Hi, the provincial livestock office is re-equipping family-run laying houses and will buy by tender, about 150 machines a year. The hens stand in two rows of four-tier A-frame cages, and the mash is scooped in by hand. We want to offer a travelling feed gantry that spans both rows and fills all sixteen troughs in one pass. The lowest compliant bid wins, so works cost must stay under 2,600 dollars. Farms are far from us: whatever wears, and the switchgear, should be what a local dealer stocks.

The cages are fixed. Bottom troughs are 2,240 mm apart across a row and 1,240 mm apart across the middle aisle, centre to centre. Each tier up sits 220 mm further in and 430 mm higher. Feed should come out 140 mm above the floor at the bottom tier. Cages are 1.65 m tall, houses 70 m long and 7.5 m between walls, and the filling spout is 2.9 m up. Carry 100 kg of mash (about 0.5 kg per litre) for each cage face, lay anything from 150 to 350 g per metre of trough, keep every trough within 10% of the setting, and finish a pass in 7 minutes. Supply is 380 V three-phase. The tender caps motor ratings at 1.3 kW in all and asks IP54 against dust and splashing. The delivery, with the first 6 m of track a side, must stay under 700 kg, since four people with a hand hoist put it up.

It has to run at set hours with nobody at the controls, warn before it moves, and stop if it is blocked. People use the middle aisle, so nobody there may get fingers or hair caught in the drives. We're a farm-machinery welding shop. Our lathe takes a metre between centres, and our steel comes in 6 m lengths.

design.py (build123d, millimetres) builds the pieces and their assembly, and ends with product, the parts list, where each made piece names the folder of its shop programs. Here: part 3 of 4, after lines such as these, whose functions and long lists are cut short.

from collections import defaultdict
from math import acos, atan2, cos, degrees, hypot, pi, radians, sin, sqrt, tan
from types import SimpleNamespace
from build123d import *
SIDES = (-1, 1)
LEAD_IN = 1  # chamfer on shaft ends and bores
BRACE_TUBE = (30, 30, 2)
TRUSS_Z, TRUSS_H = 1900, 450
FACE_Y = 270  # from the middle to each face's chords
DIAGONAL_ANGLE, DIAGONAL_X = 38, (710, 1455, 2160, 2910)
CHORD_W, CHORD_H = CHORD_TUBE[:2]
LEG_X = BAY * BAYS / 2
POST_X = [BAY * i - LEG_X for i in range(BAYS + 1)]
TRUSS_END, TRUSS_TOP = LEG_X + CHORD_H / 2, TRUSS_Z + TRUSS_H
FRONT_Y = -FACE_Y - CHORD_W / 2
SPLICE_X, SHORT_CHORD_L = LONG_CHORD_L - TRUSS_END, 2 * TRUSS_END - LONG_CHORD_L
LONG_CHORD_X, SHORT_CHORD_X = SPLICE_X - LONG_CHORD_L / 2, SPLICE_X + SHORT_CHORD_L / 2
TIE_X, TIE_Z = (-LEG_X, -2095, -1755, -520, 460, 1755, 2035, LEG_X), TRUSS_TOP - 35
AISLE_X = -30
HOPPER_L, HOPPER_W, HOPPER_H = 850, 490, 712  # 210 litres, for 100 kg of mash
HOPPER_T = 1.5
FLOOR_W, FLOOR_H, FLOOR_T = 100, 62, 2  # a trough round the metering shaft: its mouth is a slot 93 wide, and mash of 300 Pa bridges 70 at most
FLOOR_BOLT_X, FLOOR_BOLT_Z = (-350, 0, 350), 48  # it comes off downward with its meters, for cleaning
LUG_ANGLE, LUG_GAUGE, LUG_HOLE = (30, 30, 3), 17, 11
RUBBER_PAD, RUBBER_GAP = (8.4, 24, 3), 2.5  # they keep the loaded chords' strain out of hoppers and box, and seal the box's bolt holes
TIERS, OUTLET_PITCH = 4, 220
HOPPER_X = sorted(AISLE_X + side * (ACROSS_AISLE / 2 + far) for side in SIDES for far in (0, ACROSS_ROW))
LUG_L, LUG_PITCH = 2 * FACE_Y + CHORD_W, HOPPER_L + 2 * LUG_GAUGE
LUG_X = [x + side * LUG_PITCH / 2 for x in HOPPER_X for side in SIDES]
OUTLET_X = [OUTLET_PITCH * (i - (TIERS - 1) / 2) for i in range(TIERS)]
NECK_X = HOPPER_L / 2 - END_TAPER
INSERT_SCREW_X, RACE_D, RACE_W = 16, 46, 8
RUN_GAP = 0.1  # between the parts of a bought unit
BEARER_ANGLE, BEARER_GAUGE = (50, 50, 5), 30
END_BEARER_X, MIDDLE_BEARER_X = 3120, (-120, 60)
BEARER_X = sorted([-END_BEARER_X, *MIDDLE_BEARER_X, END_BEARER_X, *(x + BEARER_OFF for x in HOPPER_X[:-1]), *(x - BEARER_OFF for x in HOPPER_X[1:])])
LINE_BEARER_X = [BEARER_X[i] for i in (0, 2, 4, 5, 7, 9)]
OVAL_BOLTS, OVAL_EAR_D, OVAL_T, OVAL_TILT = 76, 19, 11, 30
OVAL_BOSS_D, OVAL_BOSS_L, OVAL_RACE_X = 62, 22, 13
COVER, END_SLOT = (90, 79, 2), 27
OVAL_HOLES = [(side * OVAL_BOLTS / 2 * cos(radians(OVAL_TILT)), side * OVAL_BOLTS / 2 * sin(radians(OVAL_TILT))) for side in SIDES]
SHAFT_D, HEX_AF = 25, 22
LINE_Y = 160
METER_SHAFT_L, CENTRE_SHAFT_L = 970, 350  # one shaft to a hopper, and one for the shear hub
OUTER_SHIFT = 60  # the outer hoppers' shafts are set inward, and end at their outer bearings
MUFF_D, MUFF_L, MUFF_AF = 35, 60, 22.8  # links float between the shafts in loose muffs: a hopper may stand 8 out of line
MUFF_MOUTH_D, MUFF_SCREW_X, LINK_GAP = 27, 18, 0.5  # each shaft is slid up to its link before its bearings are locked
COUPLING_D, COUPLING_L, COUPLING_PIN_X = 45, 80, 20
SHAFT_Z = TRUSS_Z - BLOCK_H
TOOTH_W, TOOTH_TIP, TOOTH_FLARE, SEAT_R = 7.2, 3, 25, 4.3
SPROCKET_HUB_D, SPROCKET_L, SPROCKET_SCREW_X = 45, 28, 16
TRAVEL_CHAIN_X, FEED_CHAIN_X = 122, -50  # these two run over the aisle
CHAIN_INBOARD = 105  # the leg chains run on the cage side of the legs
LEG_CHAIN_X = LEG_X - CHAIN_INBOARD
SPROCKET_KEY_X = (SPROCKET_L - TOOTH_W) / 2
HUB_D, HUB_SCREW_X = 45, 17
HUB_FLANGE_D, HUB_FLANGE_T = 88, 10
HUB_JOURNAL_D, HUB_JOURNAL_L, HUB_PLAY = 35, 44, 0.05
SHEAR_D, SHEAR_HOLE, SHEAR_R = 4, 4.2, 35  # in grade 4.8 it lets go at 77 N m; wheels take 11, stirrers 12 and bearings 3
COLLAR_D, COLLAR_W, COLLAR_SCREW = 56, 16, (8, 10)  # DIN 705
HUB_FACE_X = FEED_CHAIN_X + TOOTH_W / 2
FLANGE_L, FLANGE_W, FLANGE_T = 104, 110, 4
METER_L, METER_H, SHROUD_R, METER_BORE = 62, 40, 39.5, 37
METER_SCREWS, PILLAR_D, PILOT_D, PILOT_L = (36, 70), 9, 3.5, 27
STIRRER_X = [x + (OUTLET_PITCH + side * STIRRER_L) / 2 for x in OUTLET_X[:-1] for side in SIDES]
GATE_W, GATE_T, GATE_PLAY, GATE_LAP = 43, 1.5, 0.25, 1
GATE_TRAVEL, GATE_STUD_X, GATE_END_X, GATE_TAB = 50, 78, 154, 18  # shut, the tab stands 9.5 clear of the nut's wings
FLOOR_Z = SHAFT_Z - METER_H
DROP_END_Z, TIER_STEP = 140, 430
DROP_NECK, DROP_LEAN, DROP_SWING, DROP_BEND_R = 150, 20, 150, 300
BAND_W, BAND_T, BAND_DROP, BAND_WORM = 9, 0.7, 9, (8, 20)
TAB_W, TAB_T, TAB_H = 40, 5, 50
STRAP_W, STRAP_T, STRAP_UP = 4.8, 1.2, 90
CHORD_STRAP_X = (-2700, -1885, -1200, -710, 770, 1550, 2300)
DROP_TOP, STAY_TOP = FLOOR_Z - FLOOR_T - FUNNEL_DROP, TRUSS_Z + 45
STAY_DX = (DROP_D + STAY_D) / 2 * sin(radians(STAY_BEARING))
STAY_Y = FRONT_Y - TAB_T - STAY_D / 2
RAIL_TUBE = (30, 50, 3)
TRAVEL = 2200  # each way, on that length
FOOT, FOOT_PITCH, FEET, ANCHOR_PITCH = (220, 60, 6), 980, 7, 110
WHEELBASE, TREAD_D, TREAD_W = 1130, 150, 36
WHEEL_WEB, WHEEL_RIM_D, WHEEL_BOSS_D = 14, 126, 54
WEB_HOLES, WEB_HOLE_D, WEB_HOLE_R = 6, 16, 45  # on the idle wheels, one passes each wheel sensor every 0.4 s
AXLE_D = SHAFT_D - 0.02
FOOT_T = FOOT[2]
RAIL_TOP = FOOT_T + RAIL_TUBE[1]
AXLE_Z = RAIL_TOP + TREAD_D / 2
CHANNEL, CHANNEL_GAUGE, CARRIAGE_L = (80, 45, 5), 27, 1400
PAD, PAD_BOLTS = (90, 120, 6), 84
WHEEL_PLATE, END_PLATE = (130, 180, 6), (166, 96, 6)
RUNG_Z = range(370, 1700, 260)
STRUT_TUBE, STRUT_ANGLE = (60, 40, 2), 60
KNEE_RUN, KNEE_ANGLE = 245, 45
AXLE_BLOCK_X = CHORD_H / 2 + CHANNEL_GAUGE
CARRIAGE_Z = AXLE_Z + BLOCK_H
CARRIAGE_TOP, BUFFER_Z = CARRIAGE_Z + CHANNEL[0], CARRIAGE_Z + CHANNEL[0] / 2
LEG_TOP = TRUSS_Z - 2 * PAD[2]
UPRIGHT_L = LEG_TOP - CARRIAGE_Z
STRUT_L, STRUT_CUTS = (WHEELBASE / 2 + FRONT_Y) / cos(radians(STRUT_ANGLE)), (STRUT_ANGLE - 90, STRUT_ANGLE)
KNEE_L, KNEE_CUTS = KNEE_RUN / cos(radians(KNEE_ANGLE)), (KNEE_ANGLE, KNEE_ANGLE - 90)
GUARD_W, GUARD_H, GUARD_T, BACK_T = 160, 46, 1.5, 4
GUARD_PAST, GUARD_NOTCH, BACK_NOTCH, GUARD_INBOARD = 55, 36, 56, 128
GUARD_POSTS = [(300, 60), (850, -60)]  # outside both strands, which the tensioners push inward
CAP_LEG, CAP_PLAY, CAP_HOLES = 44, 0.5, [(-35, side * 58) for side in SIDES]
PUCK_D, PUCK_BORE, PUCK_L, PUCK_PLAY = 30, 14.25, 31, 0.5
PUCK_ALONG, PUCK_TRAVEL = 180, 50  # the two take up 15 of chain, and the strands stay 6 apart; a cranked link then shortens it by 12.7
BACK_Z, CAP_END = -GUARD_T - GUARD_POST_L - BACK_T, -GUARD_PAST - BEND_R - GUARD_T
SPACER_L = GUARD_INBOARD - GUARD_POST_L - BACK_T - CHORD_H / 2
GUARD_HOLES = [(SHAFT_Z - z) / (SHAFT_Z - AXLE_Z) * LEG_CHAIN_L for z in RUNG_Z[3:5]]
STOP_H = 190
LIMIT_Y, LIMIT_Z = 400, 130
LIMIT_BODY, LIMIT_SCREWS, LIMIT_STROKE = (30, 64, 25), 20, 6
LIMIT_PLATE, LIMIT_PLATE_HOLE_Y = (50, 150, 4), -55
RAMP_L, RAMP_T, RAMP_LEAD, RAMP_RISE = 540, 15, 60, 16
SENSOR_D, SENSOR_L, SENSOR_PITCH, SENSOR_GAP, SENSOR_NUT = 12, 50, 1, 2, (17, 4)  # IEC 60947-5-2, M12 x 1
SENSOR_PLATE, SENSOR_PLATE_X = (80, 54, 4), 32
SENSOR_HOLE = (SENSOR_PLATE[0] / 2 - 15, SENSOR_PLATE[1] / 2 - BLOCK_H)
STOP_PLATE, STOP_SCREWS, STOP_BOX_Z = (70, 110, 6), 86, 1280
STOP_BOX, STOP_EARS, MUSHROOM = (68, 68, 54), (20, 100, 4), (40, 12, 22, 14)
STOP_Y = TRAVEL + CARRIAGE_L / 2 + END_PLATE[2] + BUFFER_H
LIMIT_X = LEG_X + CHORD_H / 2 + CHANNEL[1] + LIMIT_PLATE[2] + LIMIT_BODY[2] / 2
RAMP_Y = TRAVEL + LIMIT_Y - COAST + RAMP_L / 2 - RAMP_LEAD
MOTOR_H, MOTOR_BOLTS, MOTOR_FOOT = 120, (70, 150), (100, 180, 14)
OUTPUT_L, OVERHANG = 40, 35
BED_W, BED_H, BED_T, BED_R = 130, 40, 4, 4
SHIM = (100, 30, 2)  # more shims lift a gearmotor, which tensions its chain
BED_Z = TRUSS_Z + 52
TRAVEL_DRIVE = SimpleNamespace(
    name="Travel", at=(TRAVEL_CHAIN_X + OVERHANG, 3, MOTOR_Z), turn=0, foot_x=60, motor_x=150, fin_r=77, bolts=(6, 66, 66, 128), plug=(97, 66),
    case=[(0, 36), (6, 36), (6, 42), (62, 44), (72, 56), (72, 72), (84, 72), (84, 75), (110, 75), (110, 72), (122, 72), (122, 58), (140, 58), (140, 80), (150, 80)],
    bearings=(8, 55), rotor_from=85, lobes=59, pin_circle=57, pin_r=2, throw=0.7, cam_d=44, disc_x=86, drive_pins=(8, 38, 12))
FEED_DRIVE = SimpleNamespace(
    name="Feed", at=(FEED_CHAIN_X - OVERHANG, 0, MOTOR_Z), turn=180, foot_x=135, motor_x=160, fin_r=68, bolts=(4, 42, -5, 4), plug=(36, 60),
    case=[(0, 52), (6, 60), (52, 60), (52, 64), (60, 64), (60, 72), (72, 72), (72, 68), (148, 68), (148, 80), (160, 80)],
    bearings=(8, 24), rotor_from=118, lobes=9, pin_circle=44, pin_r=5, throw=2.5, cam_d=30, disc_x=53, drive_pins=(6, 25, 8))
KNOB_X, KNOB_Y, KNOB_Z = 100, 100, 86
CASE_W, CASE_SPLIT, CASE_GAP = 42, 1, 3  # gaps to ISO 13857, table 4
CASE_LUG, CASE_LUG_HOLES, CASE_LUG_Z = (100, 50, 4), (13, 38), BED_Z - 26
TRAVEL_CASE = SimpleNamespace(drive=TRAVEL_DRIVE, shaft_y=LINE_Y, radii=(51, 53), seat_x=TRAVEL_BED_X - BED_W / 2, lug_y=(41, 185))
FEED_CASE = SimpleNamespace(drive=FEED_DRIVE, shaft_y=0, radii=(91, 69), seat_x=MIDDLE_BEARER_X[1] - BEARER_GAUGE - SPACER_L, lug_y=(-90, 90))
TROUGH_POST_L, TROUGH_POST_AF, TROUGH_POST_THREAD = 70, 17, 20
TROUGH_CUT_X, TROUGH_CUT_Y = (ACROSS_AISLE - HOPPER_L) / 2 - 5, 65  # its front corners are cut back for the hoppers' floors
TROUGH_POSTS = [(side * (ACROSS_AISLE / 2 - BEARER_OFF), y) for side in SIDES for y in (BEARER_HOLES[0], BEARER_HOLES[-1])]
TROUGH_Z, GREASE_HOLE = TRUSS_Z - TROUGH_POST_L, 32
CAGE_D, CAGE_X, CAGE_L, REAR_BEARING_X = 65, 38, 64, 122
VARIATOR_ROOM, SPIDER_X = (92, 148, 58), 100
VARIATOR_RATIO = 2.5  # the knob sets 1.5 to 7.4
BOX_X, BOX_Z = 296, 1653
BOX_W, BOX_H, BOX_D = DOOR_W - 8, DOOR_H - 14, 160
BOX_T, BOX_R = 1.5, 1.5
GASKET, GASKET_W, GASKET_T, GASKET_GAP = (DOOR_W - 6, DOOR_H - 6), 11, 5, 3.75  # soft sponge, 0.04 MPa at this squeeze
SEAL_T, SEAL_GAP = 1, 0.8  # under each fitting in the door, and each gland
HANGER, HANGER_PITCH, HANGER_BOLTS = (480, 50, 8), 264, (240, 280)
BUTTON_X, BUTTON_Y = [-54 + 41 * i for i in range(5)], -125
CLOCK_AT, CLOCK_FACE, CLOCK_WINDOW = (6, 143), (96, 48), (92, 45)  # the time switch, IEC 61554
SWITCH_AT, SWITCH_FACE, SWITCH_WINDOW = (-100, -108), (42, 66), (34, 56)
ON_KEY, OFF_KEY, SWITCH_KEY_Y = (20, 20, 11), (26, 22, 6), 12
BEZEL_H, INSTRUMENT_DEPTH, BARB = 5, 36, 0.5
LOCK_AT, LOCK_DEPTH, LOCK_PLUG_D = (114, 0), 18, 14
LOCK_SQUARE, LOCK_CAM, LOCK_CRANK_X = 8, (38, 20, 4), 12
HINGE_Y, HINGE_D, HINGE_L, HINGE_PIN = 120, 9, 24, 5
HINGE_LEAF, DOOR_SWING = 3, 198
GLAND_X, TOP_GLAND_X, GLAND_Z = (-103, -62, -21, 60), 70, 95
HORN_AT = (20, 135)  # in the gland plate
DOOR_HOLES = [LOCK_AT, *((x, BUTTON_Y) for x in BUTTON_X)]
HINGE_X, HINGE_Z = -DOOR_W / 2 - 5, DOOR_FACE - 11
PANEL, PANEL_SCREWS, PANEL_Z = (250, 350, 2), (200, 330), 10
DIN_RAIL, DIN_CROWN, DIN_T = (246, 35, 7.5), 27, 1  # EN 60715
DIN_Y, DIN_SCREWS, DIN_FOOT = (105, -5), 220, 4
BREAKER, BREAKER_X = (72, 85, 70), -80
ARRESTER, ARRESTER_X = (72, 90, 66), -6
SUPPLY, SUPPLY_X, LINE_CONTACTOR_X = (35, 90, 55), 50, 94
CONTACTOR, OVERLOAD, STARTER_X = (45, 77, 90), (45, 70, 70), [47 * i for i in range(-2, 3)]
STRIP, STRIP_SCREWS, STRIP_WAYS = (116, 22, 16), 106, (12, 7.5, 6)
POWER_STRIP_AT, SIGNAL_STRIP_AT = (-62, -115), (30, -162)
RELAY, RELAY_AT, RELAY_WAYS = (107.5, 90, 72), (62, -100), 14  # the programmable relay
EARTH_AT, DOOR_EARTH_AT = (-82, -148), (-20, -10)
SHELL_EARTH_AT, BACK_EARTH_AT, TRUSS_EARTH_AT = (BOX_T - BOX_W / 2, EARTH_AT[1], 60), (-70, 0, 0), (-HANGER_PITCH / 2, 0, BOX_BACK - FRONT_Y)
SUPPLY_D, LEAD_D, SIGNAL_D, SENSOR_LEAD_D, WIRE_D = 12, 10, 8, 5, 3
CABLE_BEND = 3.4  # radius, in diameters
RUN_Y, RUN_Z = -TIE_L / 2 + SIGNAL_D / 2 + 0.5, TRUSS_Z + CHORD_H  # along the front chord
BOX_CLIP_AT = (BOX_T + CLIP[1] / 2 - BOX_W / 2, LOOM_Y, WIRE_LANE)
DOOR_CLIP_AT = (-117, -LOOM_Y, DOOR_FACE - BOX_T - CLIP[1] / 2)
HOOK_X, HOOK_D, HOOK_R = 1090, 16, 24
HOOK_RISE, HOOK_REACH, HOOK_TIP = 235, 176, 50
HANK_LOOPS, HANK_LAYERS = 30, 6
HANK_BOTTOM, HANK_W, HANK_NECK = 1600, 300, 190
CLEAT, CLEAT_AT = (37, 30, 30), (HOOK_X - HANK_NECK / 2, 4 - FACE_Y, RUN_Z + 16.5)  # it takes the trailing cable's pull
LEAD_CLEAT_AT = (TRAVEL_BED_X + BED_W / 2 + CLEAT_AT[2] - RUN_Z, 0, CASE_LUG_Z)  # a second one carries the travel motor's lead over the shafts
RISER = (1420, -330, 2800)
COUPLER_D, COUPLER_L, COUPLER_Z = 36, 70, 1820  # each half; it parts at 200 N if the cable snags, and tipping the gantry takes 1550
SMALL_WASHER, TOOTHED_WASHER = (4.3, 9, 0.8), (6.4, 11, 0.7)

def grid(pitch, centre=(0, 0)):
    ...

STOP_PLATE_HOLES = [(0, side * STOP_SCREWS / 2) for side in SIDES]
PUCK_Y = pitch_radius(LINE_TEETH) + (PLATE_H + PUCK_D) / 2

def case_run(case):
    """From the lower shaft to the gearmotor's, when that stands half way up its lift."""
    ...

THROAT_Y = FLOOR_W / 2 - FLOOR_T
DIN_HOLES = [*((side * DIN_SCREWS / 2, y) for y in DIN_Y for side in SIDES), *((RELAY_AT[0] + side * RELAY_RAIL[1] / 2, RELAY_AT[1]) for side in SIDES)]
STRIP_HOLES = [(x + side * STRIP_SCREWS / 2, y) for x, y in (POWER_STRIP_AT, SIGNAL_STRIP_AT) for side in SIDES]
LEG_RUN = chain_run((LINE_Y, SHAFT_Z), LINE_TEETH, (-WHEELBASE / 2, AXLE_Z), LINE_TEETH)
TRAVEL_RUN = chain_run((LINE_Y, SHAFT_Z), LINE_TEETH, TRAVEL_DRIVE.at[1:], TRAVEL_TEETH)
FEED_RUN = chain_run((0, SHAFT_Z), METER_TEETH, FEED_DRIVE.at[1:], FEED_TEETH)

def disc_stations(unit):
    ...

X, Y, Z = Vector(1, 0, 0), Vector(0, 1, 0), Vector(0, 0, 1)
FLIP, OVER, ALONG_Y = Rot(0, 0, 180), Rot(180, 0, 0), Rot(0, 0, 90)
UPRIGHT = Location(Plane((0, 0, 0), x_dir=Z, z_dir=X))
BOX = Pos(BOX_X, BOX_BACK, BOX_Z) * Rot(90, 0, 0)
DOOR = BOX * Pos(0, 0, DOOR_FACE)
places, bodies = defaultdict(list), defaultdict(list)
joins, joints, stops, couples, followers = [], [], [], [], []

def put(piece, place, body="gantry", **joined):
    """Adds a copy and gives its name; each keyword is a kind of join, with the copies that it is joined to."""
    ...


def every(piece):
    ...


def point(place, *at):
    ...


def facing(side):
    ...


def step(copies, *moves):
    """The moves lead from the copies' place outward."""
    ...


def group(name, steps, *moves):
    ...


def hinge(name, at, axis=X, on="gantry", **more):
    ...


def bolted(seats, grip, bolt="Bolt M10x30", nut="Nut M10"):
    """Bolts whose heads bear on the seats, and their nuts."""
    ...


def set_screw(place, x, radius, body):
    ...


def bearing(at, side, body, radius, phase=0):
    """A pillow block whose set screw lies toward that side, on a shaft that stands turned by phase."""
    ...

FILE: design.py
def track(side):
    x = side * LEG_X
    rail = put("Rail", Pos(x, 0, FOOT_T + RAIL_TUBE[1] / 2) * ALONG_Y, "track")
    feet = [put("Rail foot", Pos(x, k * FOOT_PITCH, 0), "track", weld=[rail]) for k in range(-(FEET // 2), FEET // 2 + 1)]
    posts = [Pos(x, end * (STOP_Y + RAIL_TUBE[1] / 2), RAIL_TOP + STOP_H / 2) * ALONG_Y * UPRIGHT for end in SIDES]
    on_top = [put("End stop", post, "track", weld=[rail]) for post in posts]
    plugs = [put("Stop plug", post * Pos(STOP_H / 2, 0, 0), "track", press=[stop]) for post, stop in zip(posts, on_top)]
    for end in SIDES if side > 0 else ():
        feet.append(put("Rail foot", Pos(x, end * RAMP_Y, 0), "track", weld=[rail]))
        on_top.append(put("Limit ramp", Pos(LIMIT_X - RAMP_T / 2, end * RAMP_Y, FOOT_T) * Location(Plane.YZ), "track", weld=feet[-1:]))
    return group(f"track {side}", [step([rail]), step(feet, -60 * Z), step(on_top, 100 * Z), step(plugs, 40 * Z)], 300 * Z)


def wheel_set(side, end):
    """The front wheels drive; an axle's own X points to the cages."""
    body = f"{'left' if side < 0 else 'right'} {'front' if end < 0 else 'rear'} wheel"
    centre, inward = Vector(side * LEG_X, end * WHEELBASE / 2, AXLE_Z), X * -side
    place = Pos(centre) * Rot(LEG_RUN.phase, 0, 0) * facing(-side)
    key_way = point(place, 0, 0, 100) - centre
    wheel = put("Road wheel", place, body)
    blocks = [bearing(centre + X * (way * AXLE_BLOCK_X), way, body, AXLE_D / 2, LEG_RUN.phase) for way in SIDES]
    steps = [step([put("Drive axle" if end < 0 else "Idle axle", place, body)]), step([put("Wheel key", place, body)], key_way), step([wheel], inward * -200),
             step(blocks[0].unit, -120 * X), step(blocks[1].unit, 120 * X), step([b.screw for b in blocks], -key_way)]
    hinge(body, centre)
    if end < 0:
        hub = place * Pos(CHAIN_INBOARD, 0, 0) * FLIP
        steps += [step([put("Sprocket key", hub * Pos(SPROCKET_KEY_X, 0, 0), body)], key_way), step([put("Axle sprocket", hub, body)], inward * 60),
                  step([set_screw(hub, SPROCKET_SCREW_X, AXLE_D / 2, body)], -key_way)]
    if (side, end) != (1, -1):
        couples.append({"follows": body, "drive": "travel", "between": [wheel, every("Rail")[side > 0]], "friction": True})
    nuts = [step(block.nuts, 20 * Z, X * (way * 150)) for block, way in zip(blocks, SIDES)]
    return [*group(body, steps, -250 * Z), step(blocks[0].bolts + blocks[1].bolts, -150 * Z), *nuts]


def guard_places(side):
    """The upper and the lower half: X runs from a sprocket along the chain, Z toward the cages."""
    top, bottom = (Vector(side * (LEG_X - GUARD_INBOARD - GUARD_T), y, z) for y, z in ((LINE_Y, SHAFT_Z), (-WHEELBASE / 2, AXLE_Z)))
    return [Location(Plane(start, x_dir=end - start, z_dir=X * -side)) for start, end in ((top, bottom), (bottom, top))]


def pad_points(side):
    return [(side * x, face * FACE_Y) for x in (LEG_X, LEG_X - CHORD_H / 2 - KNEE_RUN) for face in SIDES]


def sensor_place(side):
    """On the middle of an idle wheel's web: Z points outward."""
    return Location(Plane((side * LEG_X, WHEELBASE / 2 - WEB_HOLE_R, AXLE_Z), x_dir=Y, z_dir=X * side))


def leg(side):
    x, out = side * LEG_X, X * side
    uprights = [put("Upright", Pos(x, end * FACE_Y, CARRIAGE_Z + UPRIGHT_L / 2) * UPRIGHT) for end in SIDES]
    rungs = [put("Rung", Pos(x, 0, z) * ALONG_Y * Pos(0, side * (CHORD_H - BRACE_TUBE[0]) / 2, 0), weld=uprights) for z in RUNG_Z]
    channels = [put("Carriage channel", Location(Plane((x + way * CHORD_H / 2, 0, BUFFER_Z), x_dir=Y * way, z_dir=X * way)), weld=uprights) for way in (-side, side)]
    covers = [put("Wheel plate", Pos(x, end * WHEELBASE / 2, CARRIAGE_TOP), weld=channels) for end in SIDES]
    struts = [put("Strut", Pos(x, end * WHEELBASE / 2, CARRIAGE_TOP + WHEEL_PLATE[2]) * Rot(0, 0, -90 * end) * Rot(0, -STRUT_ANGLE, 0) * Pos(STRUT_L / 2, 0, 0), weld=held)
              for end, *held in zip(SIDES, covers, uprights)]
    noses = [Location(Plane((x, end * CARRIAGE_L / 2, BUFFER_Z), x_dir=X * -end, z_dir=Y * end)) for end in SIDES]
    plates = [put("End plate", nose, weld=channels) for nose in noses]
    knees = [put("Knee brace", Pos(x - side * CHORD_H / 2, end * FACE_Y, LEG_TOP - KNEE_RUN) * facing(-side) * Rot(0, -KNEE_ANGLE, 0) * Pos(KNEE_L / 2, 0, 0), weld=[upright])
             for end, upright in zip(SIDES, uprights)]
    pads = [put("Leg pad", Pos(*at, LEG_TOP), weld=[under]) for at, under in zip(pad_points(side), uprights + knees)]
    seats = [guard * Pos(along, 0, BACK_Z - SPACER_L) for guard in guard_places(side) for along in GUARD_HOLES]
    spacers = [put("Guard spacer", seat, weld=[under]) for seat, under in zip(seats, [*rungs[3:5], uprights[0], struts[0]])]
    station = Location(Plane((x + side * CHORD_H / 2, -FACE_Y, STOP_BOX_Z), x_dir=Y * side, z_dir=out))
    outside = [put("Button plate", station, weld=uprights[:1])]
    lid = station * Pos(0, 0, STOP_PLATE[2])
    fittings = [step([put("Stop station", lid), put("Stop mushroom", lid * Pos(0, 0, STOP_BOX[2]))], out * 100)]
    fittings.append(step([put("Screw M4x8", lid * Pos(*at, STOP_EARS[2])) for at in STOP_PLATE_HOLES], out * 100))
    for end, name, ramp in zip(SIDES, ("front limit", "rear limit"), every("Limit ramp")) if side > 0 else ():
        switch = Pos(LIMIT_X, end * LIMIT_Y, LIMIT_Z) * Location(Plane.YZ)
        outside.append(put("Limit plate", switch * Pos(0, -LIMIT_PLATE_HOLE_Y, -LIMIT_BODY[2] / 2 - LIMIT_PLATE[2]), weld=channels[1:]))
        plunger = put("Limit plunger", switch, name)
        fittings += [step([put("Limit switch", switch), plunger], out * 100),
                     step([put("Screw M4x30", switch * Pos(way * LIMIT_SCREWS / 2, 0, LIMIT_BODY[2] / 2)) for way in SIDES], out * 100)]
        joints.append({"name": name, "type": "slide", "on": "gantry", "moves": name, "at": switch.position, "axis": Z, "range": [0, LIMIT_STROKE]})
        followers.append({"joint": name, "between": [plunger, ramp], "toward": -1})
    sensor = sensor_place(side)
    left_face = point(sensor, 0, 0, SENSOR_PLATE_X + (SENSOR_PLATE[2] if side < 0 else 0))
    bracket = put("Sensor plate", Pos(left_face) * Location(Plane.YZ) * Pos(-SENSOR_HOLE[0], -SENSOR_HOLE[1]), weld=channels[1:])
    fittings.insert(0, step([bracket], -100 * Z))
    sensing = [step([put("Wheel sensor", sensor * Pos(0, 0, WHEEL_WEB / 2 + SENSOR_GAP))], out * 100),
               step([put("Sensor nut", sensor * Pos(0, 0, SENSOR_PLATE_X + SENSOR_PLATE[2]))], out * 100)]
    for end, nose, stop in zip(SIDES, noses, every("End stop")[2 * (side > 0):]):
        buffer = put("Buffer", nose * Pos(0, 0, END_PLATE[2]))
        fittings += [step([buffer], Y * (60 * end)), step([put("Nut M8", nose * OVER)], Y * (-20 * end), 2000 * Z)]
        stops.append({"joint": "travel", "at": end * TRAVEL, "between": [buffer, stop]})
    welding = [step(channels[1:]), step(uprights, out * -100), step(rungs, out * -100), step(channels[:1], out * -100), step(covers, out * 200), step(struts, out * 200),
               step(plates[:1], -50 * Y), step(plates[1:], 50 * Y), step(knees + spacers, out * -100), step(pads, 50 * Z), step(outside, out * 100)]
    return group(f"leg {side}", [*welding, *fittings, *wheel_set(side, -1), *wheel_set(side, 1), *sensing], 2000 * Z)


def drive_place(unit):
    return Pos(unit.at) * Rot(0, 0, unit.turn)


def case_lug_seat(case, side):
    """Of the front or the rear half: X runs along the lug away from the case, Z toward the bolts' heads."""
    return Location(Plane((case.seat_x, case.lug_y[side > 0], CASE_LUG_Z), x_dir=Y * side, z_dir=-X))


def truss():
    lower, upper = {}, {}
    for level, name, z in ((lower, "bottom", TRUSS_Z + CHORD_H / 2), (upper, "top", TRUSS_TOP - CHORD_H / 2)):
        for face in SIDES:
            long = put(f"Long {name} chord", Pos(LONG_CHORD_X, face * FACE_Y, z))
            level[face] = [long, put(f"Short {name} chord", Pos(SHORT_CHORD_X, face * FACE_Y, z), weld=[long])]

    def chords(x, levels, faces=SIDES):
        return [level[face][x > SPLICE_X] for level in levels for face in faces]

    middle, steps = TRUSS_Z + TRUSS_H / 2, []
    for face in SIDES:
        posts = [put("Post", Pos(x, face * FACE_Y, middle) * UPRIGHT, weld=chords(x, (lower, upper), [face])) for x in POST_X]
        braces = [put("Diagonal", Pos(side * x, face * FACE_Y, middle) * facing(side * (-1) ** k) * Rot(0, -DIAGONAL_ANGLE, 0), weld=chords(side * x, (lower, upper), [face]))
                  for side in SIDES for k, x in enumerate(DIAGONAL_X)]
        steps.append({"group": f"truss face {face}", "steps": [step(lower[face][:1]), step(lower[face][1:], 60 * X), step(posts + braces, 60 * Z), step(upper[face][:1], 60 * Z), step(upper[face][1:], 80 * Z)]})
    across = [put("Bearer", Pos(x - BEARER_GAUGE, 0, TRUSS_Z) * Rot(0, 0, -90), weld=chords(x, [lower])) for x in BEARER_X]
    across += [put("Cross member", Pos(x, 0, TIE_Z) * ALONG_Y, weld=chords(x, [upper])) for x in TIE_X]
    across += [put("Rung", Pos(0, 0, TIE_Z) * ALONG_Y, weld=chords(0, [upper]))]
    across += [put("Motor bed", Pos(point(drive_place(unit), unit.foot_x, 0, 0).X, 0, BED_Z), weld=chords(0, [lower])) for unit in (TRAVEL_DRIVE, FEED_DRIVE)]
    corners = pad_points(-1) + pad_points(1)
    pads = [put("Leg pad", Pos(x, y, TRUSS_Z - PAD[2]), weld=chords(x, [lower], [y / FACE_Y])) for x, y in corners]
    front = [put("Box hanger", Location(Plane((x, FRONT_Y - HANGER[2] / 2, TRUSS_Z + CHORD_H), x_dir=-Z, z_dir=Y * side)), weld=chords(x, [lower], [-1]))
             for side in SIDES for x in [BOX_X + side * HANGER_PITCH / 2]]
    front.append(put("Cable hook", Pos(HOOK_X, FRONT_Y - HOOK_D / 2, TRUSS_TOP - CHORD_H), weld=chords(HOOK_X, [upper], [-1])))
    earth = put("Earth stud", BOX * Pos(TRUSS_EARTH_AT) * OVER, weld=front[:1])
    cleat = put("Cable cleat", Pos(CLEAT_AT), weld=chords(CLEAT_AT[0], [lower], [-1]))
    lead_cleat = put("Cable cleat", Pos(LEAD_CLEAT_AT) * UPRIGHT, weld=every("Motor bed")[:1])
    spacers = [put("Guard spacer", case_lug_seat(FEED_CASE, side) * Pos(along, 0, -SPACER_L), weld=[across[BEARER_X.index(MIDDLE_BEARER_X[1])]])
               for side in SIDES for along in CASE_LUG_HOLES]
    inserts = [put("Rivet nut", Pos(x, face * FACE_Y, TRUSS_TOP) * OVER, crimp=chords(x, [upper], [face])) for x in LUG_X for face in SIDES]
    steps += [step(["@truss face 1"]), step(across, -60 * Y), step(["@truss face -1"], -60 * Y), step(pads, -60 * Z), step([*inserts, cleat], 60 * Z), step(front, -100 * Y), step([earth], 60 * Y)]
    steps += [step(spacers, -60 * X), step([lead_cleat], 40 * X)]
    for side in SIDES:
        steps.append(step([put("Chord plug", Pos(side * TRUSS_END, face * FACE_Y, middle + up * (TRUSS_H - CHORD_H) / 2) * facing(side), press=chords(side * TRUSS_END, [level], [face]))
                           for up, level in zip(SIDES, (lower, upper)) for face in SIDES], X * (side * 40)))
    bolts, nuts = bolted([Pos(x, y + side * PAD_BOLTS / 2, TRUSS_Z) for x, y in corners for side in SIDES], 2 * PAD[2], "Bolt M10x25")
    return [*group("truss", steps, 600 * Z), step(bolts, 100 * Z), step(nuts[:4], -20 * Z, -200 * X), step(nuts[8:12], -20 * Z, 200 * X), step(nuts[4:8] + nuts[12:], -300 * Z)]


def shaft_middle(centre):
    """Of the metering shaft in the hopper that stands there."""
    return centre + OUTER_SHIFT * ((centre == HOPPER_X[0]) - (centre == HOPPER_X[-1]))


def bearing_seats(centre):
    return [Pos(centre + side * NECK_X, 0, SHAFT_Z) * facing(side) for side in SIDES]


def floor_bolt_seats(centre, side, y):
    return [Location(Plane((centre + x, side * y, FLOOR_Z + FLOOR_BOLT_Z), x_dir=X, z_dir=Y * side)) for x in FLOOR_BOLT_X]


def metering_roll(centre):
    """A shaft is threaded with its wheels, stirrers and bearings on the bench, and goes up into the slots of the hopper's ends."""
    shaft = put("Metering shaft", Pos(shaft_middle(centre), 0, SHAFT_Z), "metering")
    steps, fixing = [step([shaft])], []
    for x in sorted([*OUTLET_X, *STIRRER_X], key=abs):
        part = put("Metering wheel" if x in OUTLET_X else "Stirrer", Pos(centre + x, 0, SHAFT_Z) * Location(Plane.YZ), "metering")
        steps.append(step([part], X * (600 if x > 0 else -600)))
    for side, seat in zip(SIDES, bearing_seats(centre)):
        flange, out = seat * Pos(COVER[2], 0, 0), X * (side * 200)
        race = flange * Pos(OVAL_RACE_X, 0, 0)
        steps += [step([put("Slot cover", seat * Location(Plane.YZ))], out), step([put("Flange bearing", flange), put("Flange bearing insert", race, "metering")], out)]
        fixing += [step([put("Screw M8x25", flange * Location(Plane.YZ) * Pos(*at, OVAL_T)) for at in OVAL_HOLES], X * (side * 60)),
                   step([set_screw(race, INSERT_SCREW_X, HEX_AF / 2, "metering")], -200 * Z)]
    return [*group(shaft.lower(), steps, -250 * Z), *fixing]


def hopper_floor(centre):
    """The floor takes its housings, gates and cups on the bench, and closes the hopper from below."""
    base = Pos(centre, 0, FLOOR_Z)
    floor = put("Hopper floor", base)
    studs = [put("Stud", base * Pos(x + GATE_STUD_X, 0, 0) * OVER, press=[floor]) for x in OUTLET_X]  # their ribbed heads lie flush in the floor
    steps = [step([floor]), step(studs, 80 * Z)]
    for x, stud in zip(OUTLET_X, studs):
        under, name = base * Pos(x, 0, -FLOOR_T), f"gate {len(places['Gate']) + 1}"
        gate = put("Gate", under, name)
        wing = put("Wing nut", under * Pos(GATE_STUD_X, 0, -GATE_T) * ALONG_Y * OVER)
        joints.append({"name": name, "type": "slide", "on": "gantry", "moves": name, "at": point(under, GATE_STUD_X, 0, 0), "axis": -X, "range": [0, GATE_TRAVEL], "holds_by": [wing, gate]})
        stops.extend({"joint": name, "at": at, "between": [gate, stud]} for at in (0, GATE_TRAVEL))
        screws = [put("Meter screw", under * Pos(*at, -FLANGE_T) * OVER) for at in grid(METER_SCREWS)]
        steps += [step([gate], -150 * Z), step([wing], -150 * Z), step([put("Meter housing", base * Pos(x, 0, METER_H) * OVER)], 80 * Z),
                  step([put("Outlet cup", under)], -150 * Z), step(screws, -150 * Z)]
    bolts = [step([put("Bolt M6x10", seat) for seat in floor_bolt_seats(centre, side, FLOOR_W / 2)], Y * (side * 100)) for side in SIDES]
    return [*group(floor.lower(), steps, -250 * Z), *bolts]


def hopper(centre):
    base, steps = Pos(centre, 0, FLOOR_Z), []
    walls = [put("Hopper side", base * facing(side)) for side in SIDES]
    for side, wall in zip(SIDES, walls):
        nuts = [put("Clinch nut M6", seat * OVER, press=[wall]) for seat in floor_bolt_seats(centre, side, THROAT_Y - HOPPER_T)]
        steps += group(wall.lower(), [step([wall]), step(nuts, Y * (side * -40))], Y * (side * 100))
    for side, seat in zip(SIDES, bearing_seats(centre)):
        end = put("Hopper end", base * facing(side), weld=walls)
        lug = put("Hopper lug", Pos(centre + side * HOPPER_L / 2, 0, TRUSS_TOP + RUBBER_GAP) * Rot(0, 0, -90 * side), weld=[end])
        nuts = [put("Rivet nut", seat * Location(Plane.YZ) * Pos(*at) * OVER, crimp=[end]) for at in OVAL_HOLES]
        steps += [step(parts, X * (side * 100)) for parts in ([end], [lug], nuts)]
    corners = grid((LUG_PITCH, 2 * FACE_Y), (centre, 0))
    pads = [put("Rubber pad", Pos(*at, TRUSS_TOP)) for at in corners]
    bolts = [put("Bolt M8x25", Pos(*at, TRUSS_TOP + RUBBER_GAP + LUG_ANGLE[2])) for at in corners]
    return [step(pads, 60 * Z), *group(f"hopper {HOPPER_X.index(centre) + 1}", steps, 900 * Z), step(bolts, 400 * Z), *metering_roll(centre), *hopper_floor(centre)]


def centre_shaft():
    axis, radius = Pos(0, 0, SHAFT_Z), HEX_AF / 2
    wheel = axis * Pos(FEED_CHAIN_X, 0, 0) * FLIP
    collar = wheel * Pos(SPROCKET_L - TOOTH_W / 2, 0, 0)
    steps = [step([put("Shear hub", axis, "metering")]), step([put("Meter sprocket", wheel, "metering")], -80 * X),
             step([put("Shear screw", wheel * Pos(TOOTH_W / 2, 0, -SHEAR_R) * Location(Plane.YZ), "metering")], -80 * X),
             step([put("Shear nut", axis * Pos(HUB_FACE_X + HUB_FLANGE_T, 0, -SHEAR_R) * Location(Plane.YZ), "metering")], 80 * X),
             step([put("Collar", collar, "metering")], -80 * X), step([put("Collar screw", collar * Pos(COLLAR_W / 2, 0, (HUB_PLAY - HUB_JOURNAL_D) / 2 - COLLAR_SCREW[1]) * OVER, "metering")], -100 * Z),
             step([put("Centre shaft", axis * Pos(AISLE_X, 0, 0), "metering")], CENTRE_SHAFT_L * X)]
    blocks = [bearing((x, 0, SHAFT_Z), side, "metering", radius) for side, x in zip(SIDES, MIDDLE_BEARER_X)]
    steps += [step(block.unit, X * (side * 150)) for side, block in zip(SIDES, blocks)]
    screws = [set_screw(axis, side * HUB_SCREW_X, radius, "metering") for side in SIDES] + [b.screw for b in blocks]
    hinge("metering", axis.position)
    return [*group("centre shaft", steps, -300 * Z), step([n for b in blocks for n in b.bolts], -200 * Z), step([n for b in blocks for n in b.nuts], 100 * Z), step(screws, -200 * Z)]


def links():
    """Each goes in between two shafts while the muffs are pushed back along these."""
    shafts, steps = sorted([(AISLE_X, CENTRE_SHAFT_L), *((shaft_middle(x), METER_SHAFT_L) for x in HOPPER_X)]), []
    one_flat = Rot(-60, 0, 0)
    for (left, left_l), (right, right_l) in zip(shafts, shafts[1:]):
        ends = (left + (left_l + LINK_GAP) / 2, right - (right_l + LINK_GAP) / 2)
        seats = [Pos(x, 0, SHAFT_Z) * one_flat * facing(side) for side, x in zip(SIDES, ends)]
        muffs = [put("Muff", seat, "metering") for seat in seats]
        link = put("Aisle link" if AISLE_X in (left, right) else "Row link", Pos(sum(ends) / 2, 0, SHAFT_Z), "metering")
        steps += [*(step([muff], X * (-side * MUFF_L), -200 * Z) for side, muff in zip(SIDES, muffs)),
                  {**step([link], -200 * Z), "aside": {muff: X * (side * MUFF_L / 2) for side, muff in zip(SIDES, muffs)}},
                  step([set_screw(seat, MUFF_SCREW_X, HEX_AF / 2, "metering") for seat in seats], point(one_flat, 0, 0, -200))]
    return steps


def line_shaft():
    axis, body = Pos(0, LINE_Y, SHAFT_Z), "line shaft"
    sleeve, blocks, pins = put("Coupling", axis, body), [], []
    steps = [step([sleeve])]
    for side in SIDES:
        half, way = axis * facing(side), X * (side * 3300)
        shaft = put("Line shaft", half, body)
        steps.append(step([shaft], X * (side * 100)))
        pins.append(put("Spring pin", half * Pos(COUPLING_PIN_X, 0, 0), body, press=[shaft, sleeve]))
        for x in sorted((x for x in (*LINE_BEARER_X, TRAVEL_CHAIN_X, side * LEG_CHAIN_X) if x * side > 0), key=abs):
            if x in LINE_BEARER_X:
                blocks.append(bearing((x, LINE_Y, SHAFT_Z), side, body, SHAFT_D / 2))
                steps.append(step(blocks[-1].unit, way))
            else:
                hub = axis * Pos(x, 0, 0) * facing(-1 if x == TRAVEL_CHAIN_X else side)
                steps.append(step([put("Line sprocket", hub, body)], way))
                pins.append(put("Spring pin", hub * Pos(SPROCKET_SCREW_X, 0, 0), body, press=[shaft, every("Line sprocket")[-1]]))
    hinge(body, axis.position)
    steps.append(step(pins + [b.screw for b in blocks], -100 * Z))
    return [*group(body, steps, -300 * Z), step([n for b in blocks for n in b.bolts], -200 * Z), step([n for b in blocks for n in b.nuts], 100 * Z)]


def gearmotor(unit, phase):
    name, low, place = unit.name, unit.name.lower(), drive_place(unit)
    turned, motor = Pos(unit.at) * Rot(phase, 0, 0) * Rot(0, 0, unit.turn), place * Pos(unit.motor_x, 0, 0)
    output, rotor = put(f"{name} output shaft", turned, f"{low} output"), put(f"{name} rotor", place, f"{low} rotor")
    parts = [put(f"{name} reducer", place), put(f"{name} motor", motor), put(f"{name} stator", motor), output, rotor, put(f"{name} seal", place * Pos(1, 0, 0))]
    parts += [put(f"{name} output bearing", place * Pos(x, 0, 0)) for x in unit.bearings] + [put(f"{name} rotor bearing", motor * Pos(x, 0, 0)) for x in (0, REAR_BEARING_X)]
    hinge(f"{low} output", unit.at)
    hinge(f"{low} rotor", motor.position)
    cams, cam_body = rotor, f"{low} rotor"
    if unit is FEED_DRIVE:
        cams, cam_body, knob = put("Variator carrier", place, "variator"), "variator", place * Pos(KNOB_X, 0, KNOB_Z) * Rot(-90, 0, 0)
        parts += [cams, put("Speed knob", knob, "speed knob")]
        hinge("variator", point(place, SPIDER_X, 0, 0))
        hinge("speed knob", knob.position, Y, holds_by=[parts[0], parts[-1]])  # its turns end at stops inside the variator
    couples.append({"follows": cam_body, "drive": f"{low} output", "ratio": -unit.lobes, "between": [cams, output], "unit": True})
    if unit is FEED_DRIVE:
        couples.append({"follows": f"{low} rotor", "drive": "variator", "ratio": VARIATOR_RATIO, "between": [rotor, cams], "unit": True})  # one setting of the knob
    for k, x in enumerate(disc_stations(unit)):
        disc, body = place * Rot(180 * k, 0, 0) * Pos(x, unit.throw, 0), f"{low} disc {k + 1}"
        parts.append(put(f"{name} cycloid disc", disc, body))
        hinge(body, disc.position, on=cam_body)
        couples.append({"follows": body, "drive": f"{low} output", "ratio": unit.lobes + 1, "between": [parts[-1], output], "unit": True})
    hub, key_way = turned * Pos(-OVERHANG, 0, 0), point(turned, 0, 0, 150) - place.position
    steps = [step(parts), step([put("Sprocket key", hub * Pos(SPROCKET_KEY_X, 0, 0), f"{low} output")], key_way),
             step([put(f"{name} sprocket", hub, f"{low} output")], point(place, -60, 0, 0) - place.position), step([set_screw(hub, SPROCKET_SCREW_X, AXLE_D / 2, f"{low} output")], -key_way)]
    bed = place * Pos(unit.foot_x, 0, -MOTOR_H - SHIM[2])
    shims = [put("Motor shim", bed * facing(side) * Pos(0, MOTOR_BOLTS[1] / 2, 0)) for side in SIDES]
    bolts, nuts = bolted([bed * Pos(*at, -BED_T) * OVER for at in grid(MOTOR_BOLTS)], BED_T + SHIM[2] + MOTOR_FOOT[2], "Bolt M10x40")
    way_in = [700 * Z] if unit is FEED_DRIVE else [20 * Z, -80 * X, 700 * Z]
    return [step(shims, 60 * Z), *group(f"{low} gearmotor", steps, *way_in), step(bolts, -200 * Z), step(nuts, 22 * Z)]


def guard_backs(side):
    inward, steps = X * -side, []
    for guard in guard_places(side):
        seat = guard * Pos(PUCK_ALONG, PUCK_Y, BACK_Z + BACK_T)
        bolts, nuts = bolted([seat * Pos(0, 0, PUCK_L + PUCK_PLAY)], BACK_T + PUCK_L + PUCK_PLAY, "Bolt M8x45", "Nut M8")
        back, stack = put("Guard back", guard * Pos(0, 0, BACK_Z)), [put("Tensioner sleeve", seat), put("Tensioner", seat), *bolts]
        steps += group(back.lower(), [step([back]), *(step([part], inward * 60) for part in stack), step(nuts, inward * -60)],
                       inward * (BACK_T + 1), point(guard, 150, 0, 0) - guard.position, inward * 60)
    for guard in guard_places(side):
        posts, nuts = bolted([guard * Pos(*at, BACK_Z + BACK_T) for at in GUARD_POSTS], BACK_T, "Guard post", "Nut M8")
        steps += [step([put("Bolt M8x12", guard * Pos(x, 0, BACK_Z + BACK_T)) for x in GUARD_HOLES], inward * 60), step(posts, inward * 60), step(nuts, inward * -20)]
    return steps


def guards(side):
    """The upper cap is bolted to the back from outside the leg, the lower one to the guard from the cage side."""
    inward = X * -side
    upper, lower = guard_places(side)
    down = point(upper, 1, 0, 0) - upper.position
    top_hole, low_hole = (min((guard * Pos(*at) for at in CAP_HOLES), key=lambda hole: hole.position.Y) for guard in (upper, lower))
    covers = [put("Chain guard", guard) for guard in (upper, lower)]
    nut = put("Clinch nut M6", low_hole * Pos(0, 0, -GUARD_T) * OVER, press=covers[1:])
    steps = [step(covers[:1], inward * 2, down * 150, inward * 60), *group(covers[1].lower(), [step(covers[1:]), step([nut], inward * -60)], inward * 60),
             step([put("Bolt M8x12", guard * Pos(*at)) for guard in (upper, lower) for at in GUARD_POSTS], inward * 60)]
    return [*steps, step([put("Guard cap", upper * Pos(0, 0, CAP_PLAY))], down * -5, down.cross(X) * 80, 700 * Z),
            step([put("Bolt M6x10", top_hole * Pos(0, 0, BACK_Z - GUARD_T) * OVER)], inward * -60),
            step([put("Guard cap", lower)], down * (CAP_LEG + 1), inward * 100), step([put("Bolt M6x10", low_hole * Pos(0, 0, GUARD_T))], inward * 60)]


def case_half(case, side, *moves):
    """Welded and painted on the bench. The feed case is bolted to spacers on a bearer, the travel case through its motor bed's flange."""
    name, seat, middle = f"{case.drive.name} guard", case_lug_seat(case, side), case.seat_x - CASE_LUG[2] - CASE_W / 2
    place = Location(Plane((middle, case.shaft_y, SHAFT_Z), x_dir=case_run(case), z_dir=X * -side))
    rim = put(f"{name} rim", place)
    left, right = (put(f"{name} {hand} cheek", Pos(way * (CASE_W - GUARD_T) / 2, 0, 0) * place, weld=[rim]) for way, hand in zip(SIDES, ("left", "right")))
    steps = [step([rim]), step([left], -40 * X), step([right], 40 * X), step([put("Guard lug", seat, weld=[right])], 40 * X)]
    heads = [seat * Pos(along, 0, CASE_LUG[2]) for along in CASE_LUG_HOLES]
    if case is FEED_CASE:
        fixing = [step([put("Bolt M8x12", head) for head in heads], -30 * X)]
    else:
        bolts, nuts = bolted(heads, CASE_LUG[2] + BED_T, "Bolt M8x25", "Nut M8")
        fixing = [step(bolts, -70 * X, 700 * Z), step(nuts, 25 * X, -110 * Y, -300 * Z)]
    return [*group(rim.lower(), steps, *moves), *fixing]


def travel_case():
    """The rear half lifts out upward; the front one slides up past the gearmotor and leaves through the truss's face."""
    along = case_run(TRAVEL_CASE).normalized()
    return [*case_half(TRAVEL_CASE, 1, 13 * Y + 20 * Z, 700 * Z), *case_half(TRAVEL_CASE, -1, X.cross(along) * 48 + along * 15, along * 210, -600 * Y)]


def shaft_guard():
    """Its left end is slid in over the nearest gate, and its right end is then swung up."""
    floor, tilt = Pos(AISLE_X, 0, TROUGH_Z), 8
    posts, nuts = bolted([floor * Pos(*at, TROUGH_POST_L) * OVER for at in TROUGH_POSTS], BEARER_ANGLE[2], "Shaft guard post")
    bolts = [put("Bolt M10x20", floor * Pos(*at, -GUARD_T) * OVER) for at in TROUGH_POSTS]
    swung = {**step([put("Shaft guard", floor)], X.rotate(Axis.Y, tilt) * 60, -200 * Z), "turn": {"at": point(floor, 30 - TROUGH_CUT_X, 0, -15), "axis": Y, "angle": tilt}}
    return [step(posts, -200 * Z), step(nuts, 30 * Z), swung, step(bolts, -200 * Z)]


def front_chord(x):
    return "Long bottom chord-1" if x < SPLICE_X else "Short bottom chord-1"


def drop_tubes():
    """Each hopper's longest tube is on its aisle side. The top tier's tube needs no stay."""
    tabs, stays, tubes, ties = [], [], [], []
    outlets = [(centre + x, k if n % 2 == 0 else TIERS - 1 - k) for n, centre in enumerate(HOPPER_X) for k, x in enumerate(OUTLET_X)]
    for (x, tier), cup in zip(outlets, every("Outlet cup")):
        level = ("First", "Second", "Third", "Top")[tier]
        tube = put(f"{level} tier tube", Pos(x, 0, DROP_TOP), crimp=[cup])  # its worm band squeezes it all round the spigot, and can be undone
        tubes += group(tube.lower(), [step([tube]), step([put("Band clamp", Pos(x, 0, DROP_TOP - BAND_DROP), clamp=[tube])], 30 * Z)], -50 * Z)
        if tier < TIERS - 1:
            tabs.append(put("Stay tab", Pos(x + STAY_DX, FRONT_Y - TAB_T / 2, TRUSS_Z + CHORD_H / 2) * ALONG_Y * UPRIGHT, weld=[front_chord(x)]))
            stays.append(put(f"{level} tier stay", Pos(x + STAY_DX, STAY_Y, STAY_TOP), weld=tabs[-1:]))
            ties.append(put("Tube tie", Pos(x, -DROP_SWING, DROP_END_Z + tier * TIER_STEP + STRAP_UP), tie=[tube, stays[-1]]))
    ties += [put("Chord tie", Pos(x, -FACE_Y, TRUSS_Z + CHORD_H / 2) * Location(Plane.YZ), tie=[front_chord(x)]) for x in CHORD_STRAP_X]
    return [step(tabs, -100 * Y), step(stays, -300 * Y), *tubes, {"put": ties, "in_place": "tied"}]


KNUCKLES = [Pos(point(BOX, HINGE_X, side * HINGE_Y, HINGE_Z)) for side in SIDES]


def earth_terminal(seat, way, body="gantry"):
    return [step([put("Toothed washer", seat, body)], way), step([put("Nut M6", seat * Pos(0, 0, TOOTHED_WASHER[2]), body)], way)]


def control_box():
    shell = put("Box shell", BOX)
    roof = put("Box roof", BOX * Pos(0, BOX_H / 2, 0) * Rot(90, 0, 0), weld=[shell])
    bottom = put("Gland plate", BOX * Pos(0, BOX_T - BOX_H / 2, 0) * Rot(90, 0, 0), weld=[shell])
    standoffs = [put("Standoff M4", BOX * Pos(*at), press=[shell]) for at in grid(PANEL_SCREWS)]
    pins = [put("Hinge pin half", at, weld=[shell]) for at in KNUCKLES]
    steps = [step([shell]), step(standoffs, 30 * Y), step([roof], 30 * Z), step([bottom], -30 * Z), step(pins, -30 * X)]
    for seat, way in ((BOX * Location(Plane(SHELL_EARTH_AT, z_dir=X)), 60 * X), (BOX * Pos(BACK_EARTH_AT) * OVER, 60 * Y)):
        steps += [step([put("Earth stud", seat, weld=[shell])], way), *earth_terminal(seat, way)]
    under = [Pos(point(BOX, x, -BOX_H / 2, GLAND_Z)) * OVER for x in GLAND_X]
    for seats, way in ((under, -Z), ([Pos(point(BOX, TOP_GLAND_X, BOX_H / 2, GLAND_Z))], Z)):
        glands, nuts = bolted([seat * Pos(0, 0, SEAL_GAP) for seat in seats], BOX_T + SEAL_GAP, "Gland", "Gland nut")
        steps += [step([put("Gland seal", seat) for seat in seats], way * 40), step(glands, way * 40), step(nuts, way * -12, -150 * Y)]
    bolts, nuts = bolted([BOX * Pos(*at, BOX_T) for at in grid(HANGER_BOLTS)], BOX_T + RUBBER_GAP + HANGER[2], "Bolt M8x25", "Nut M8")
    pads = [put("Rubber pad", BOX * Pos(*at, -RUBBER_GAP)) for at in grid(HANGER_BOLTS)]
    return [step(pads, -300 * Y), *group("box", steps, -300 * Y), step(bolts, -300 * Y), step(nuts, 60 * Y), *earth_terminal(BOX * Pos(TRUSS_EARTH_AT) * OVER, 60 * Y)]

def switchgear():
    back, face, front = BOX * Pos(0, 0, PANEL_Z), BOX * Pos(0, 0, PANEL_Z + PANEL[2]), -100 * Y
    panel = put("Mounting panel", back)
    pressed = [put("Stud", back * Pos(*EARTH_AT), press=[panel])]
    pressed += [put("Clinch nut M4", back * Pos(*at) * OVER, press=[panel]) for at in DIN_HOLES + STRIP_HOLES]
    strips = [put("Terminal strip", face * Pos(*at)) for at in (POWER_STRIP_AT, SIGNAL_STRIP_AT)]
    rails = [*(put("DIN rail", face * Pos(0, y, 0)) for y in DIN_Y), put("Short DIN rail", face * Pos(*RELAY_AT, 0))]
    screws = [put("Screw M4x8", face * Pos(*at, DIN_T)) for at in DIN_HOLES]
    screws += [put("Screw M4x8", face * Pos(*at, STRIP[2] / 4)) for at in STRIP_HOLES]
    steps = [step([panel]), step(pressed, 30 * Y), step([*rails, *strips], front),
             step(screws, front), *earth_terminal(face * Pos(*EARTH_AT), front)]
    rows = [zip(("Breaker", "Surge arrester", "Power supply", "Contactor"), (BREAKER_X, ARRESTER_X, SUPPLY_X, LINE_CONTACTOR_X)),
            zip(("Contactor", "Contactor", "Overload relay", "Contactor", "Overload relay"), STARTER_X)]
    for row, y, rail in zip(rows, DIN_Y, rails):
        steps.append(step([put(piece, face * Pos(x, y, DIN_RAIL[2]), snap=[rail]) for piece, x in row], front))
    steps.append(step([put("Programmable relay", face * Pos(*RELAY_AT, DIN_RAIL[2]), snap=rails[-1:])], front))
    return [*group("switchgear", steps, -300 * Y), step([put("Screw M4x8", face * Pos(*at)) for at in grid(PANEL_SCREWS)], -300 * Y)]


def horn_and_clamp():
    """They stand before the mounting panel, and so follow it."""
    clamp = put("Cable clamp", BOX * Location(Plane(BOX_CLIP_AT, x_dir=Y, z_dir=X)), glue=every("Box shell"))
    seat = Pos(point(BOX, HORN_AT[0], -BOX_H / 2, HORN_AT[1])) * OVER
    horn, nut = bolted([seat * Pos(0, 0, SEAL_GAP)], BOX_T + SEAL_GAP, "Horn", "Panel nut")
    return [step([clamp], 30 * X, -100 * Y), step([put("Button seal", seat)], -40 * Z), step(horn, -60 * Z), step(nut, 45 * Z, -150 * Y)]


def box_door():
    door, lock, back, front = put("Door", DOOR, "door"), DOOR * Pos(*LOCK_AT, SEAL_GAP), 60 * Y, -60 * Y
    earth, cam = DOOR * Pos(*DOOR_EARTH_AT, -BOX_T) * OVER, lock * Pos(0, 0, -LOCK_DEPTH - RUN_GAP) * Rot(0, 0, -90)
    behind = cam * Pos(0, 0, -LOCK_CAM[2]) * OVER
    caps = [put("Hinge cap half", at, "door", weld=[door]) for at in KNUCKLES]
    buttons = [put(piece, DOOR * Pos(x, BUTTON_Y, SEAL_GAP), "door") for piece, x in zip(("Lamp", "Stop button", *["Start button"] * 3), BUTTON_X)]
    clock = put("Time switch", DOOR * Pos(*CLOCK_AT, SEAL_GAP), "door", snap=[door])
    switch = [put("Main switch", DOOR * Pos(*SWITCH_AT, SEAL_GAP), "door", snap=[door])]
    switch += [put(key, DOOR * Pos(*SWITCH_AT, SEAL_GAP + BEZEL_H - LEAD_IN) * Pos(0, side * SWITCH_KEY_Y, 0), "door") for side, key in zip(SIDES, ("Off key", "On key"))]
    barrel = [put("Lock body", lock, "door"), put("Lock plug", lock, "lock")]
    nuts = [put("Panel nut", DOOR * Pos(*at, -BOX_T) * OVER, "door") for at in DOOR_HOLES]
    seals = [put(piece, DOOR * Pos(*at), "door") for piece, at in (("Meter seal", CLOCK_AT), ("Switch seal", SWITCH_AT), *(("Button seal", at) for at in DOOR_HOLES))]
    stuck = [put("Door gasket", DOOR * Pos(0, 0, -BOX_T - GASKET_T), "door", glue=[door]),
             put("Cable clamp", BOX * Location(Plane(DOOR_CLIP_AT, x_dir=Y, z_dir=-Z)), "door", glue=[door])]
    steps = [step([door]), step(caps, -30 * X), step([put("Earth stud", earth, "door", weld=[door])], back), step(seals, front), step([*buttons, clock], front), step(switch, front),
             step(barrel, front), step(nuts + stuck, back), *earth_terminal(earth, back, "door"), step([put("Lock cam", cam, "lock")], back),
             step([put("Washer M4", behind, "lock")], back), step([put("Screw M4x8", behind * Pos(0, 0, SMALL_WASHER[2]), "lock")], back)]
    hinge("door", KNUCKLES[0].position, -Z, range=[0, DOOR_SWING], holds_by="hand", lifts_off=True)
    hinge("lock", lock.position, -Y, "door", holds_by=barrel)
    return [{"group": "door", "steps": steps}, {**step(["@door"], 30 * Z, -400 * Y), "turn": {"at": KNUCKLES[0].position, "axis": -Z, "angle": 90}}]


COUPLER = Pos(CLEAT_AT[0], FRONT_Y - 2 * HOOK_D, COUPLER_Z)


def supply_coupler():
    """It dangles on the short tail that leaves the cleat, and so lines up with a pull from either end of the house."""
    plug = put("Supply plug", COUPLER, "coupler")
    joints.append({"name": "coupler", "type": "ball", "on": "gantry", "moves": "coupler", "at": point(COUPLER, 0, 0, CLEAT_AT[2] - COUPLER_Z), "axis": Z, "slack": True})
    return [step([plug], -100 * Y), step([put("Supply socket", COUPLER * OVER, "coupler", press=[plug])], -100 * Z)]


def lay_out():
    joints.append({"name": "travel", "type": "slide", "on": "track", "moves": "gantry", "at": (0, 0, RAIL_TOP), "axis": Y, "range": [-TRAVEL, TRAVEL]})  # in a house, about 70 m
    order = [*track(-1), *track(1), *leg(-1), *leg(1), *truss(), *(s for x in HOPPER_X for s in hopper(x)), *centre_shaft(), *links()]
    line = line_shaft()  # it is hung once the feed case's rear half is on
    chains = [*(put("Leg chain", Pos(side * LEG_CHAIN_X, 0, 0)) for side in SIDES), put("Travel chain", Pos(TRAVEL_CHAIN_X, 0, 0)), put("Feed chain", Pos(FEED_CHAIN_X, 0, 0))]
    couples.extend([
        {"follows": "line shaft", "drive": "left front wheel", "between": ["Line sprocket-1", "Axle sprocket-1"], "belt": "Leg chain-1"},
        {"follows": "right front wheel", "drive": "line shaft", "between": ["Axle sprocket-2", "Line sprocket-3"], "belt": "Leg chain-2"},
        {"follows": "travel output", "drive": "line shaft", "between": ["Travel sprocket-1", "Line sprocket-2"], "belt": "Travel chain-1"},
        {"follows": "feed output", "drive": "metering", "between": ["Feed sprocket-1", "Meter sprocket-1"], "belt": "Feed chain-1"}])
    return [*order, *gearmotor(TRAVEL_DRIVE, TRAVEL_RUN.phase), *gearmotor(FEED_DRIVE, FEED_RUN.phase), *case_half(FEED_CASE, 1, 100 * Y, -500 * Z), *line, *guard_backs(-1), *guard_backs(1),
            {"put": chains, "in_place": "wound"},  # laid on open and closed with a connecting link, with 2 to 3 of slack
            *case_half(FEED_CASE, -1, -100 * Y, -500 * Z), *travel_case(), *shaft_guard(),
            *guards(-1), *guards(1), *drop_tubes(), *control_box(), *switchgear(), *horn_and_clamp(), *box_door(), *supply_coupler()]


# ---------------------------------------------------------------- cables

def eased(d, corners, body="gantry"):
    """The way of a cable along straight runs, with a bend of CABLE_BEND diameters at each corner."""
    corners = [Vector(c) for c in corners]
    ways = [(b - a).normalized() for a, b in zip(corners, corners[1:])]
    through = [[body, corners[0], ways[0]]]
    for corner, before, after in zip(corners[1:], ways, ways[1:]):
        back = CABLE_BEND * d * tan(radians(before.get_angle(after)) / 2)
        through += [[body, corner - before * back, before], [body, corner + after * back, after]]
    return [*through, [body, corners[-1], ways[-1]]]


def cable(d, finish, *corners, body="gantry"):
    return {"d": d, "finish": finish, "through": eased(d, corners, body)}


def hank():
    """The trailing cable, not yet strung along the house: it comes down from the roof and hangs in loops on its hook."""
    hook_top, rings = TRUSS_TOP - CHORD_H + HOOK_RISE + HOOK_D / 2, HANK_LOOPS // HANK_LAYERS
    way = [(RISER, -Z), ((RISER[0] - 15, RISER[1], RUN_Z + 120), -Z), ((HOOK_X + HANK_W / 2, RISER[1] - 60, HANK_BOTTOM + 150), Vector(-1, 0, -1).normalized())]
    for k in range(HANK_LOOPS):
        layer, loop = divmod(k, rings)
        y, outer = COUPLER.position.Y - (COUPLER_D + HOOK_D) / 2 - 1.5 * SUPPLY_D * (HANK_LAYERS - 1 - layer), loop / (rings - 1)
        least, sway = 4 * SUPPLY_D, sin(2.4 * layer + loop)
        neck, belly = least + (HANK_NECK / 2 - SUPPLY_D - least) * outer, least + (HANK_W / 2 - 2 * SUPPLY_D - least) * outer
        top = hook_top + SUPPLY_D * (loop + 2.6 - 2 * outer)
        bottom = HANK_BOTTOM + (HANK_W / 2 - belly) * (0.8 + 0.5 * cos(1.7 * layer))
        high = HOOK_X + (-1) ** layer * 2.5 * SUPPLY_D * (1 - outer)
        low = HOOK_X + sway * (HANK_W / 2 - belly) * 0.8
        way += [((low, y, bottom), -X), ((low - belly, y, bottom + 1.2 * belly), Z), ((high - neck, y, top - 1.2 * neck), Z),
                ((high, y, top), X), ((high + neck, y, top - 1.2 * neck), -Z), ((low + belly, y, bottom + 1.2 * belly), -Z)]
    return [["gantry", at, heading] for at, heading in [*way, ((HOOK_X, y, HANK_BOTTOM + SUPPLY_D / 2), -X)]]
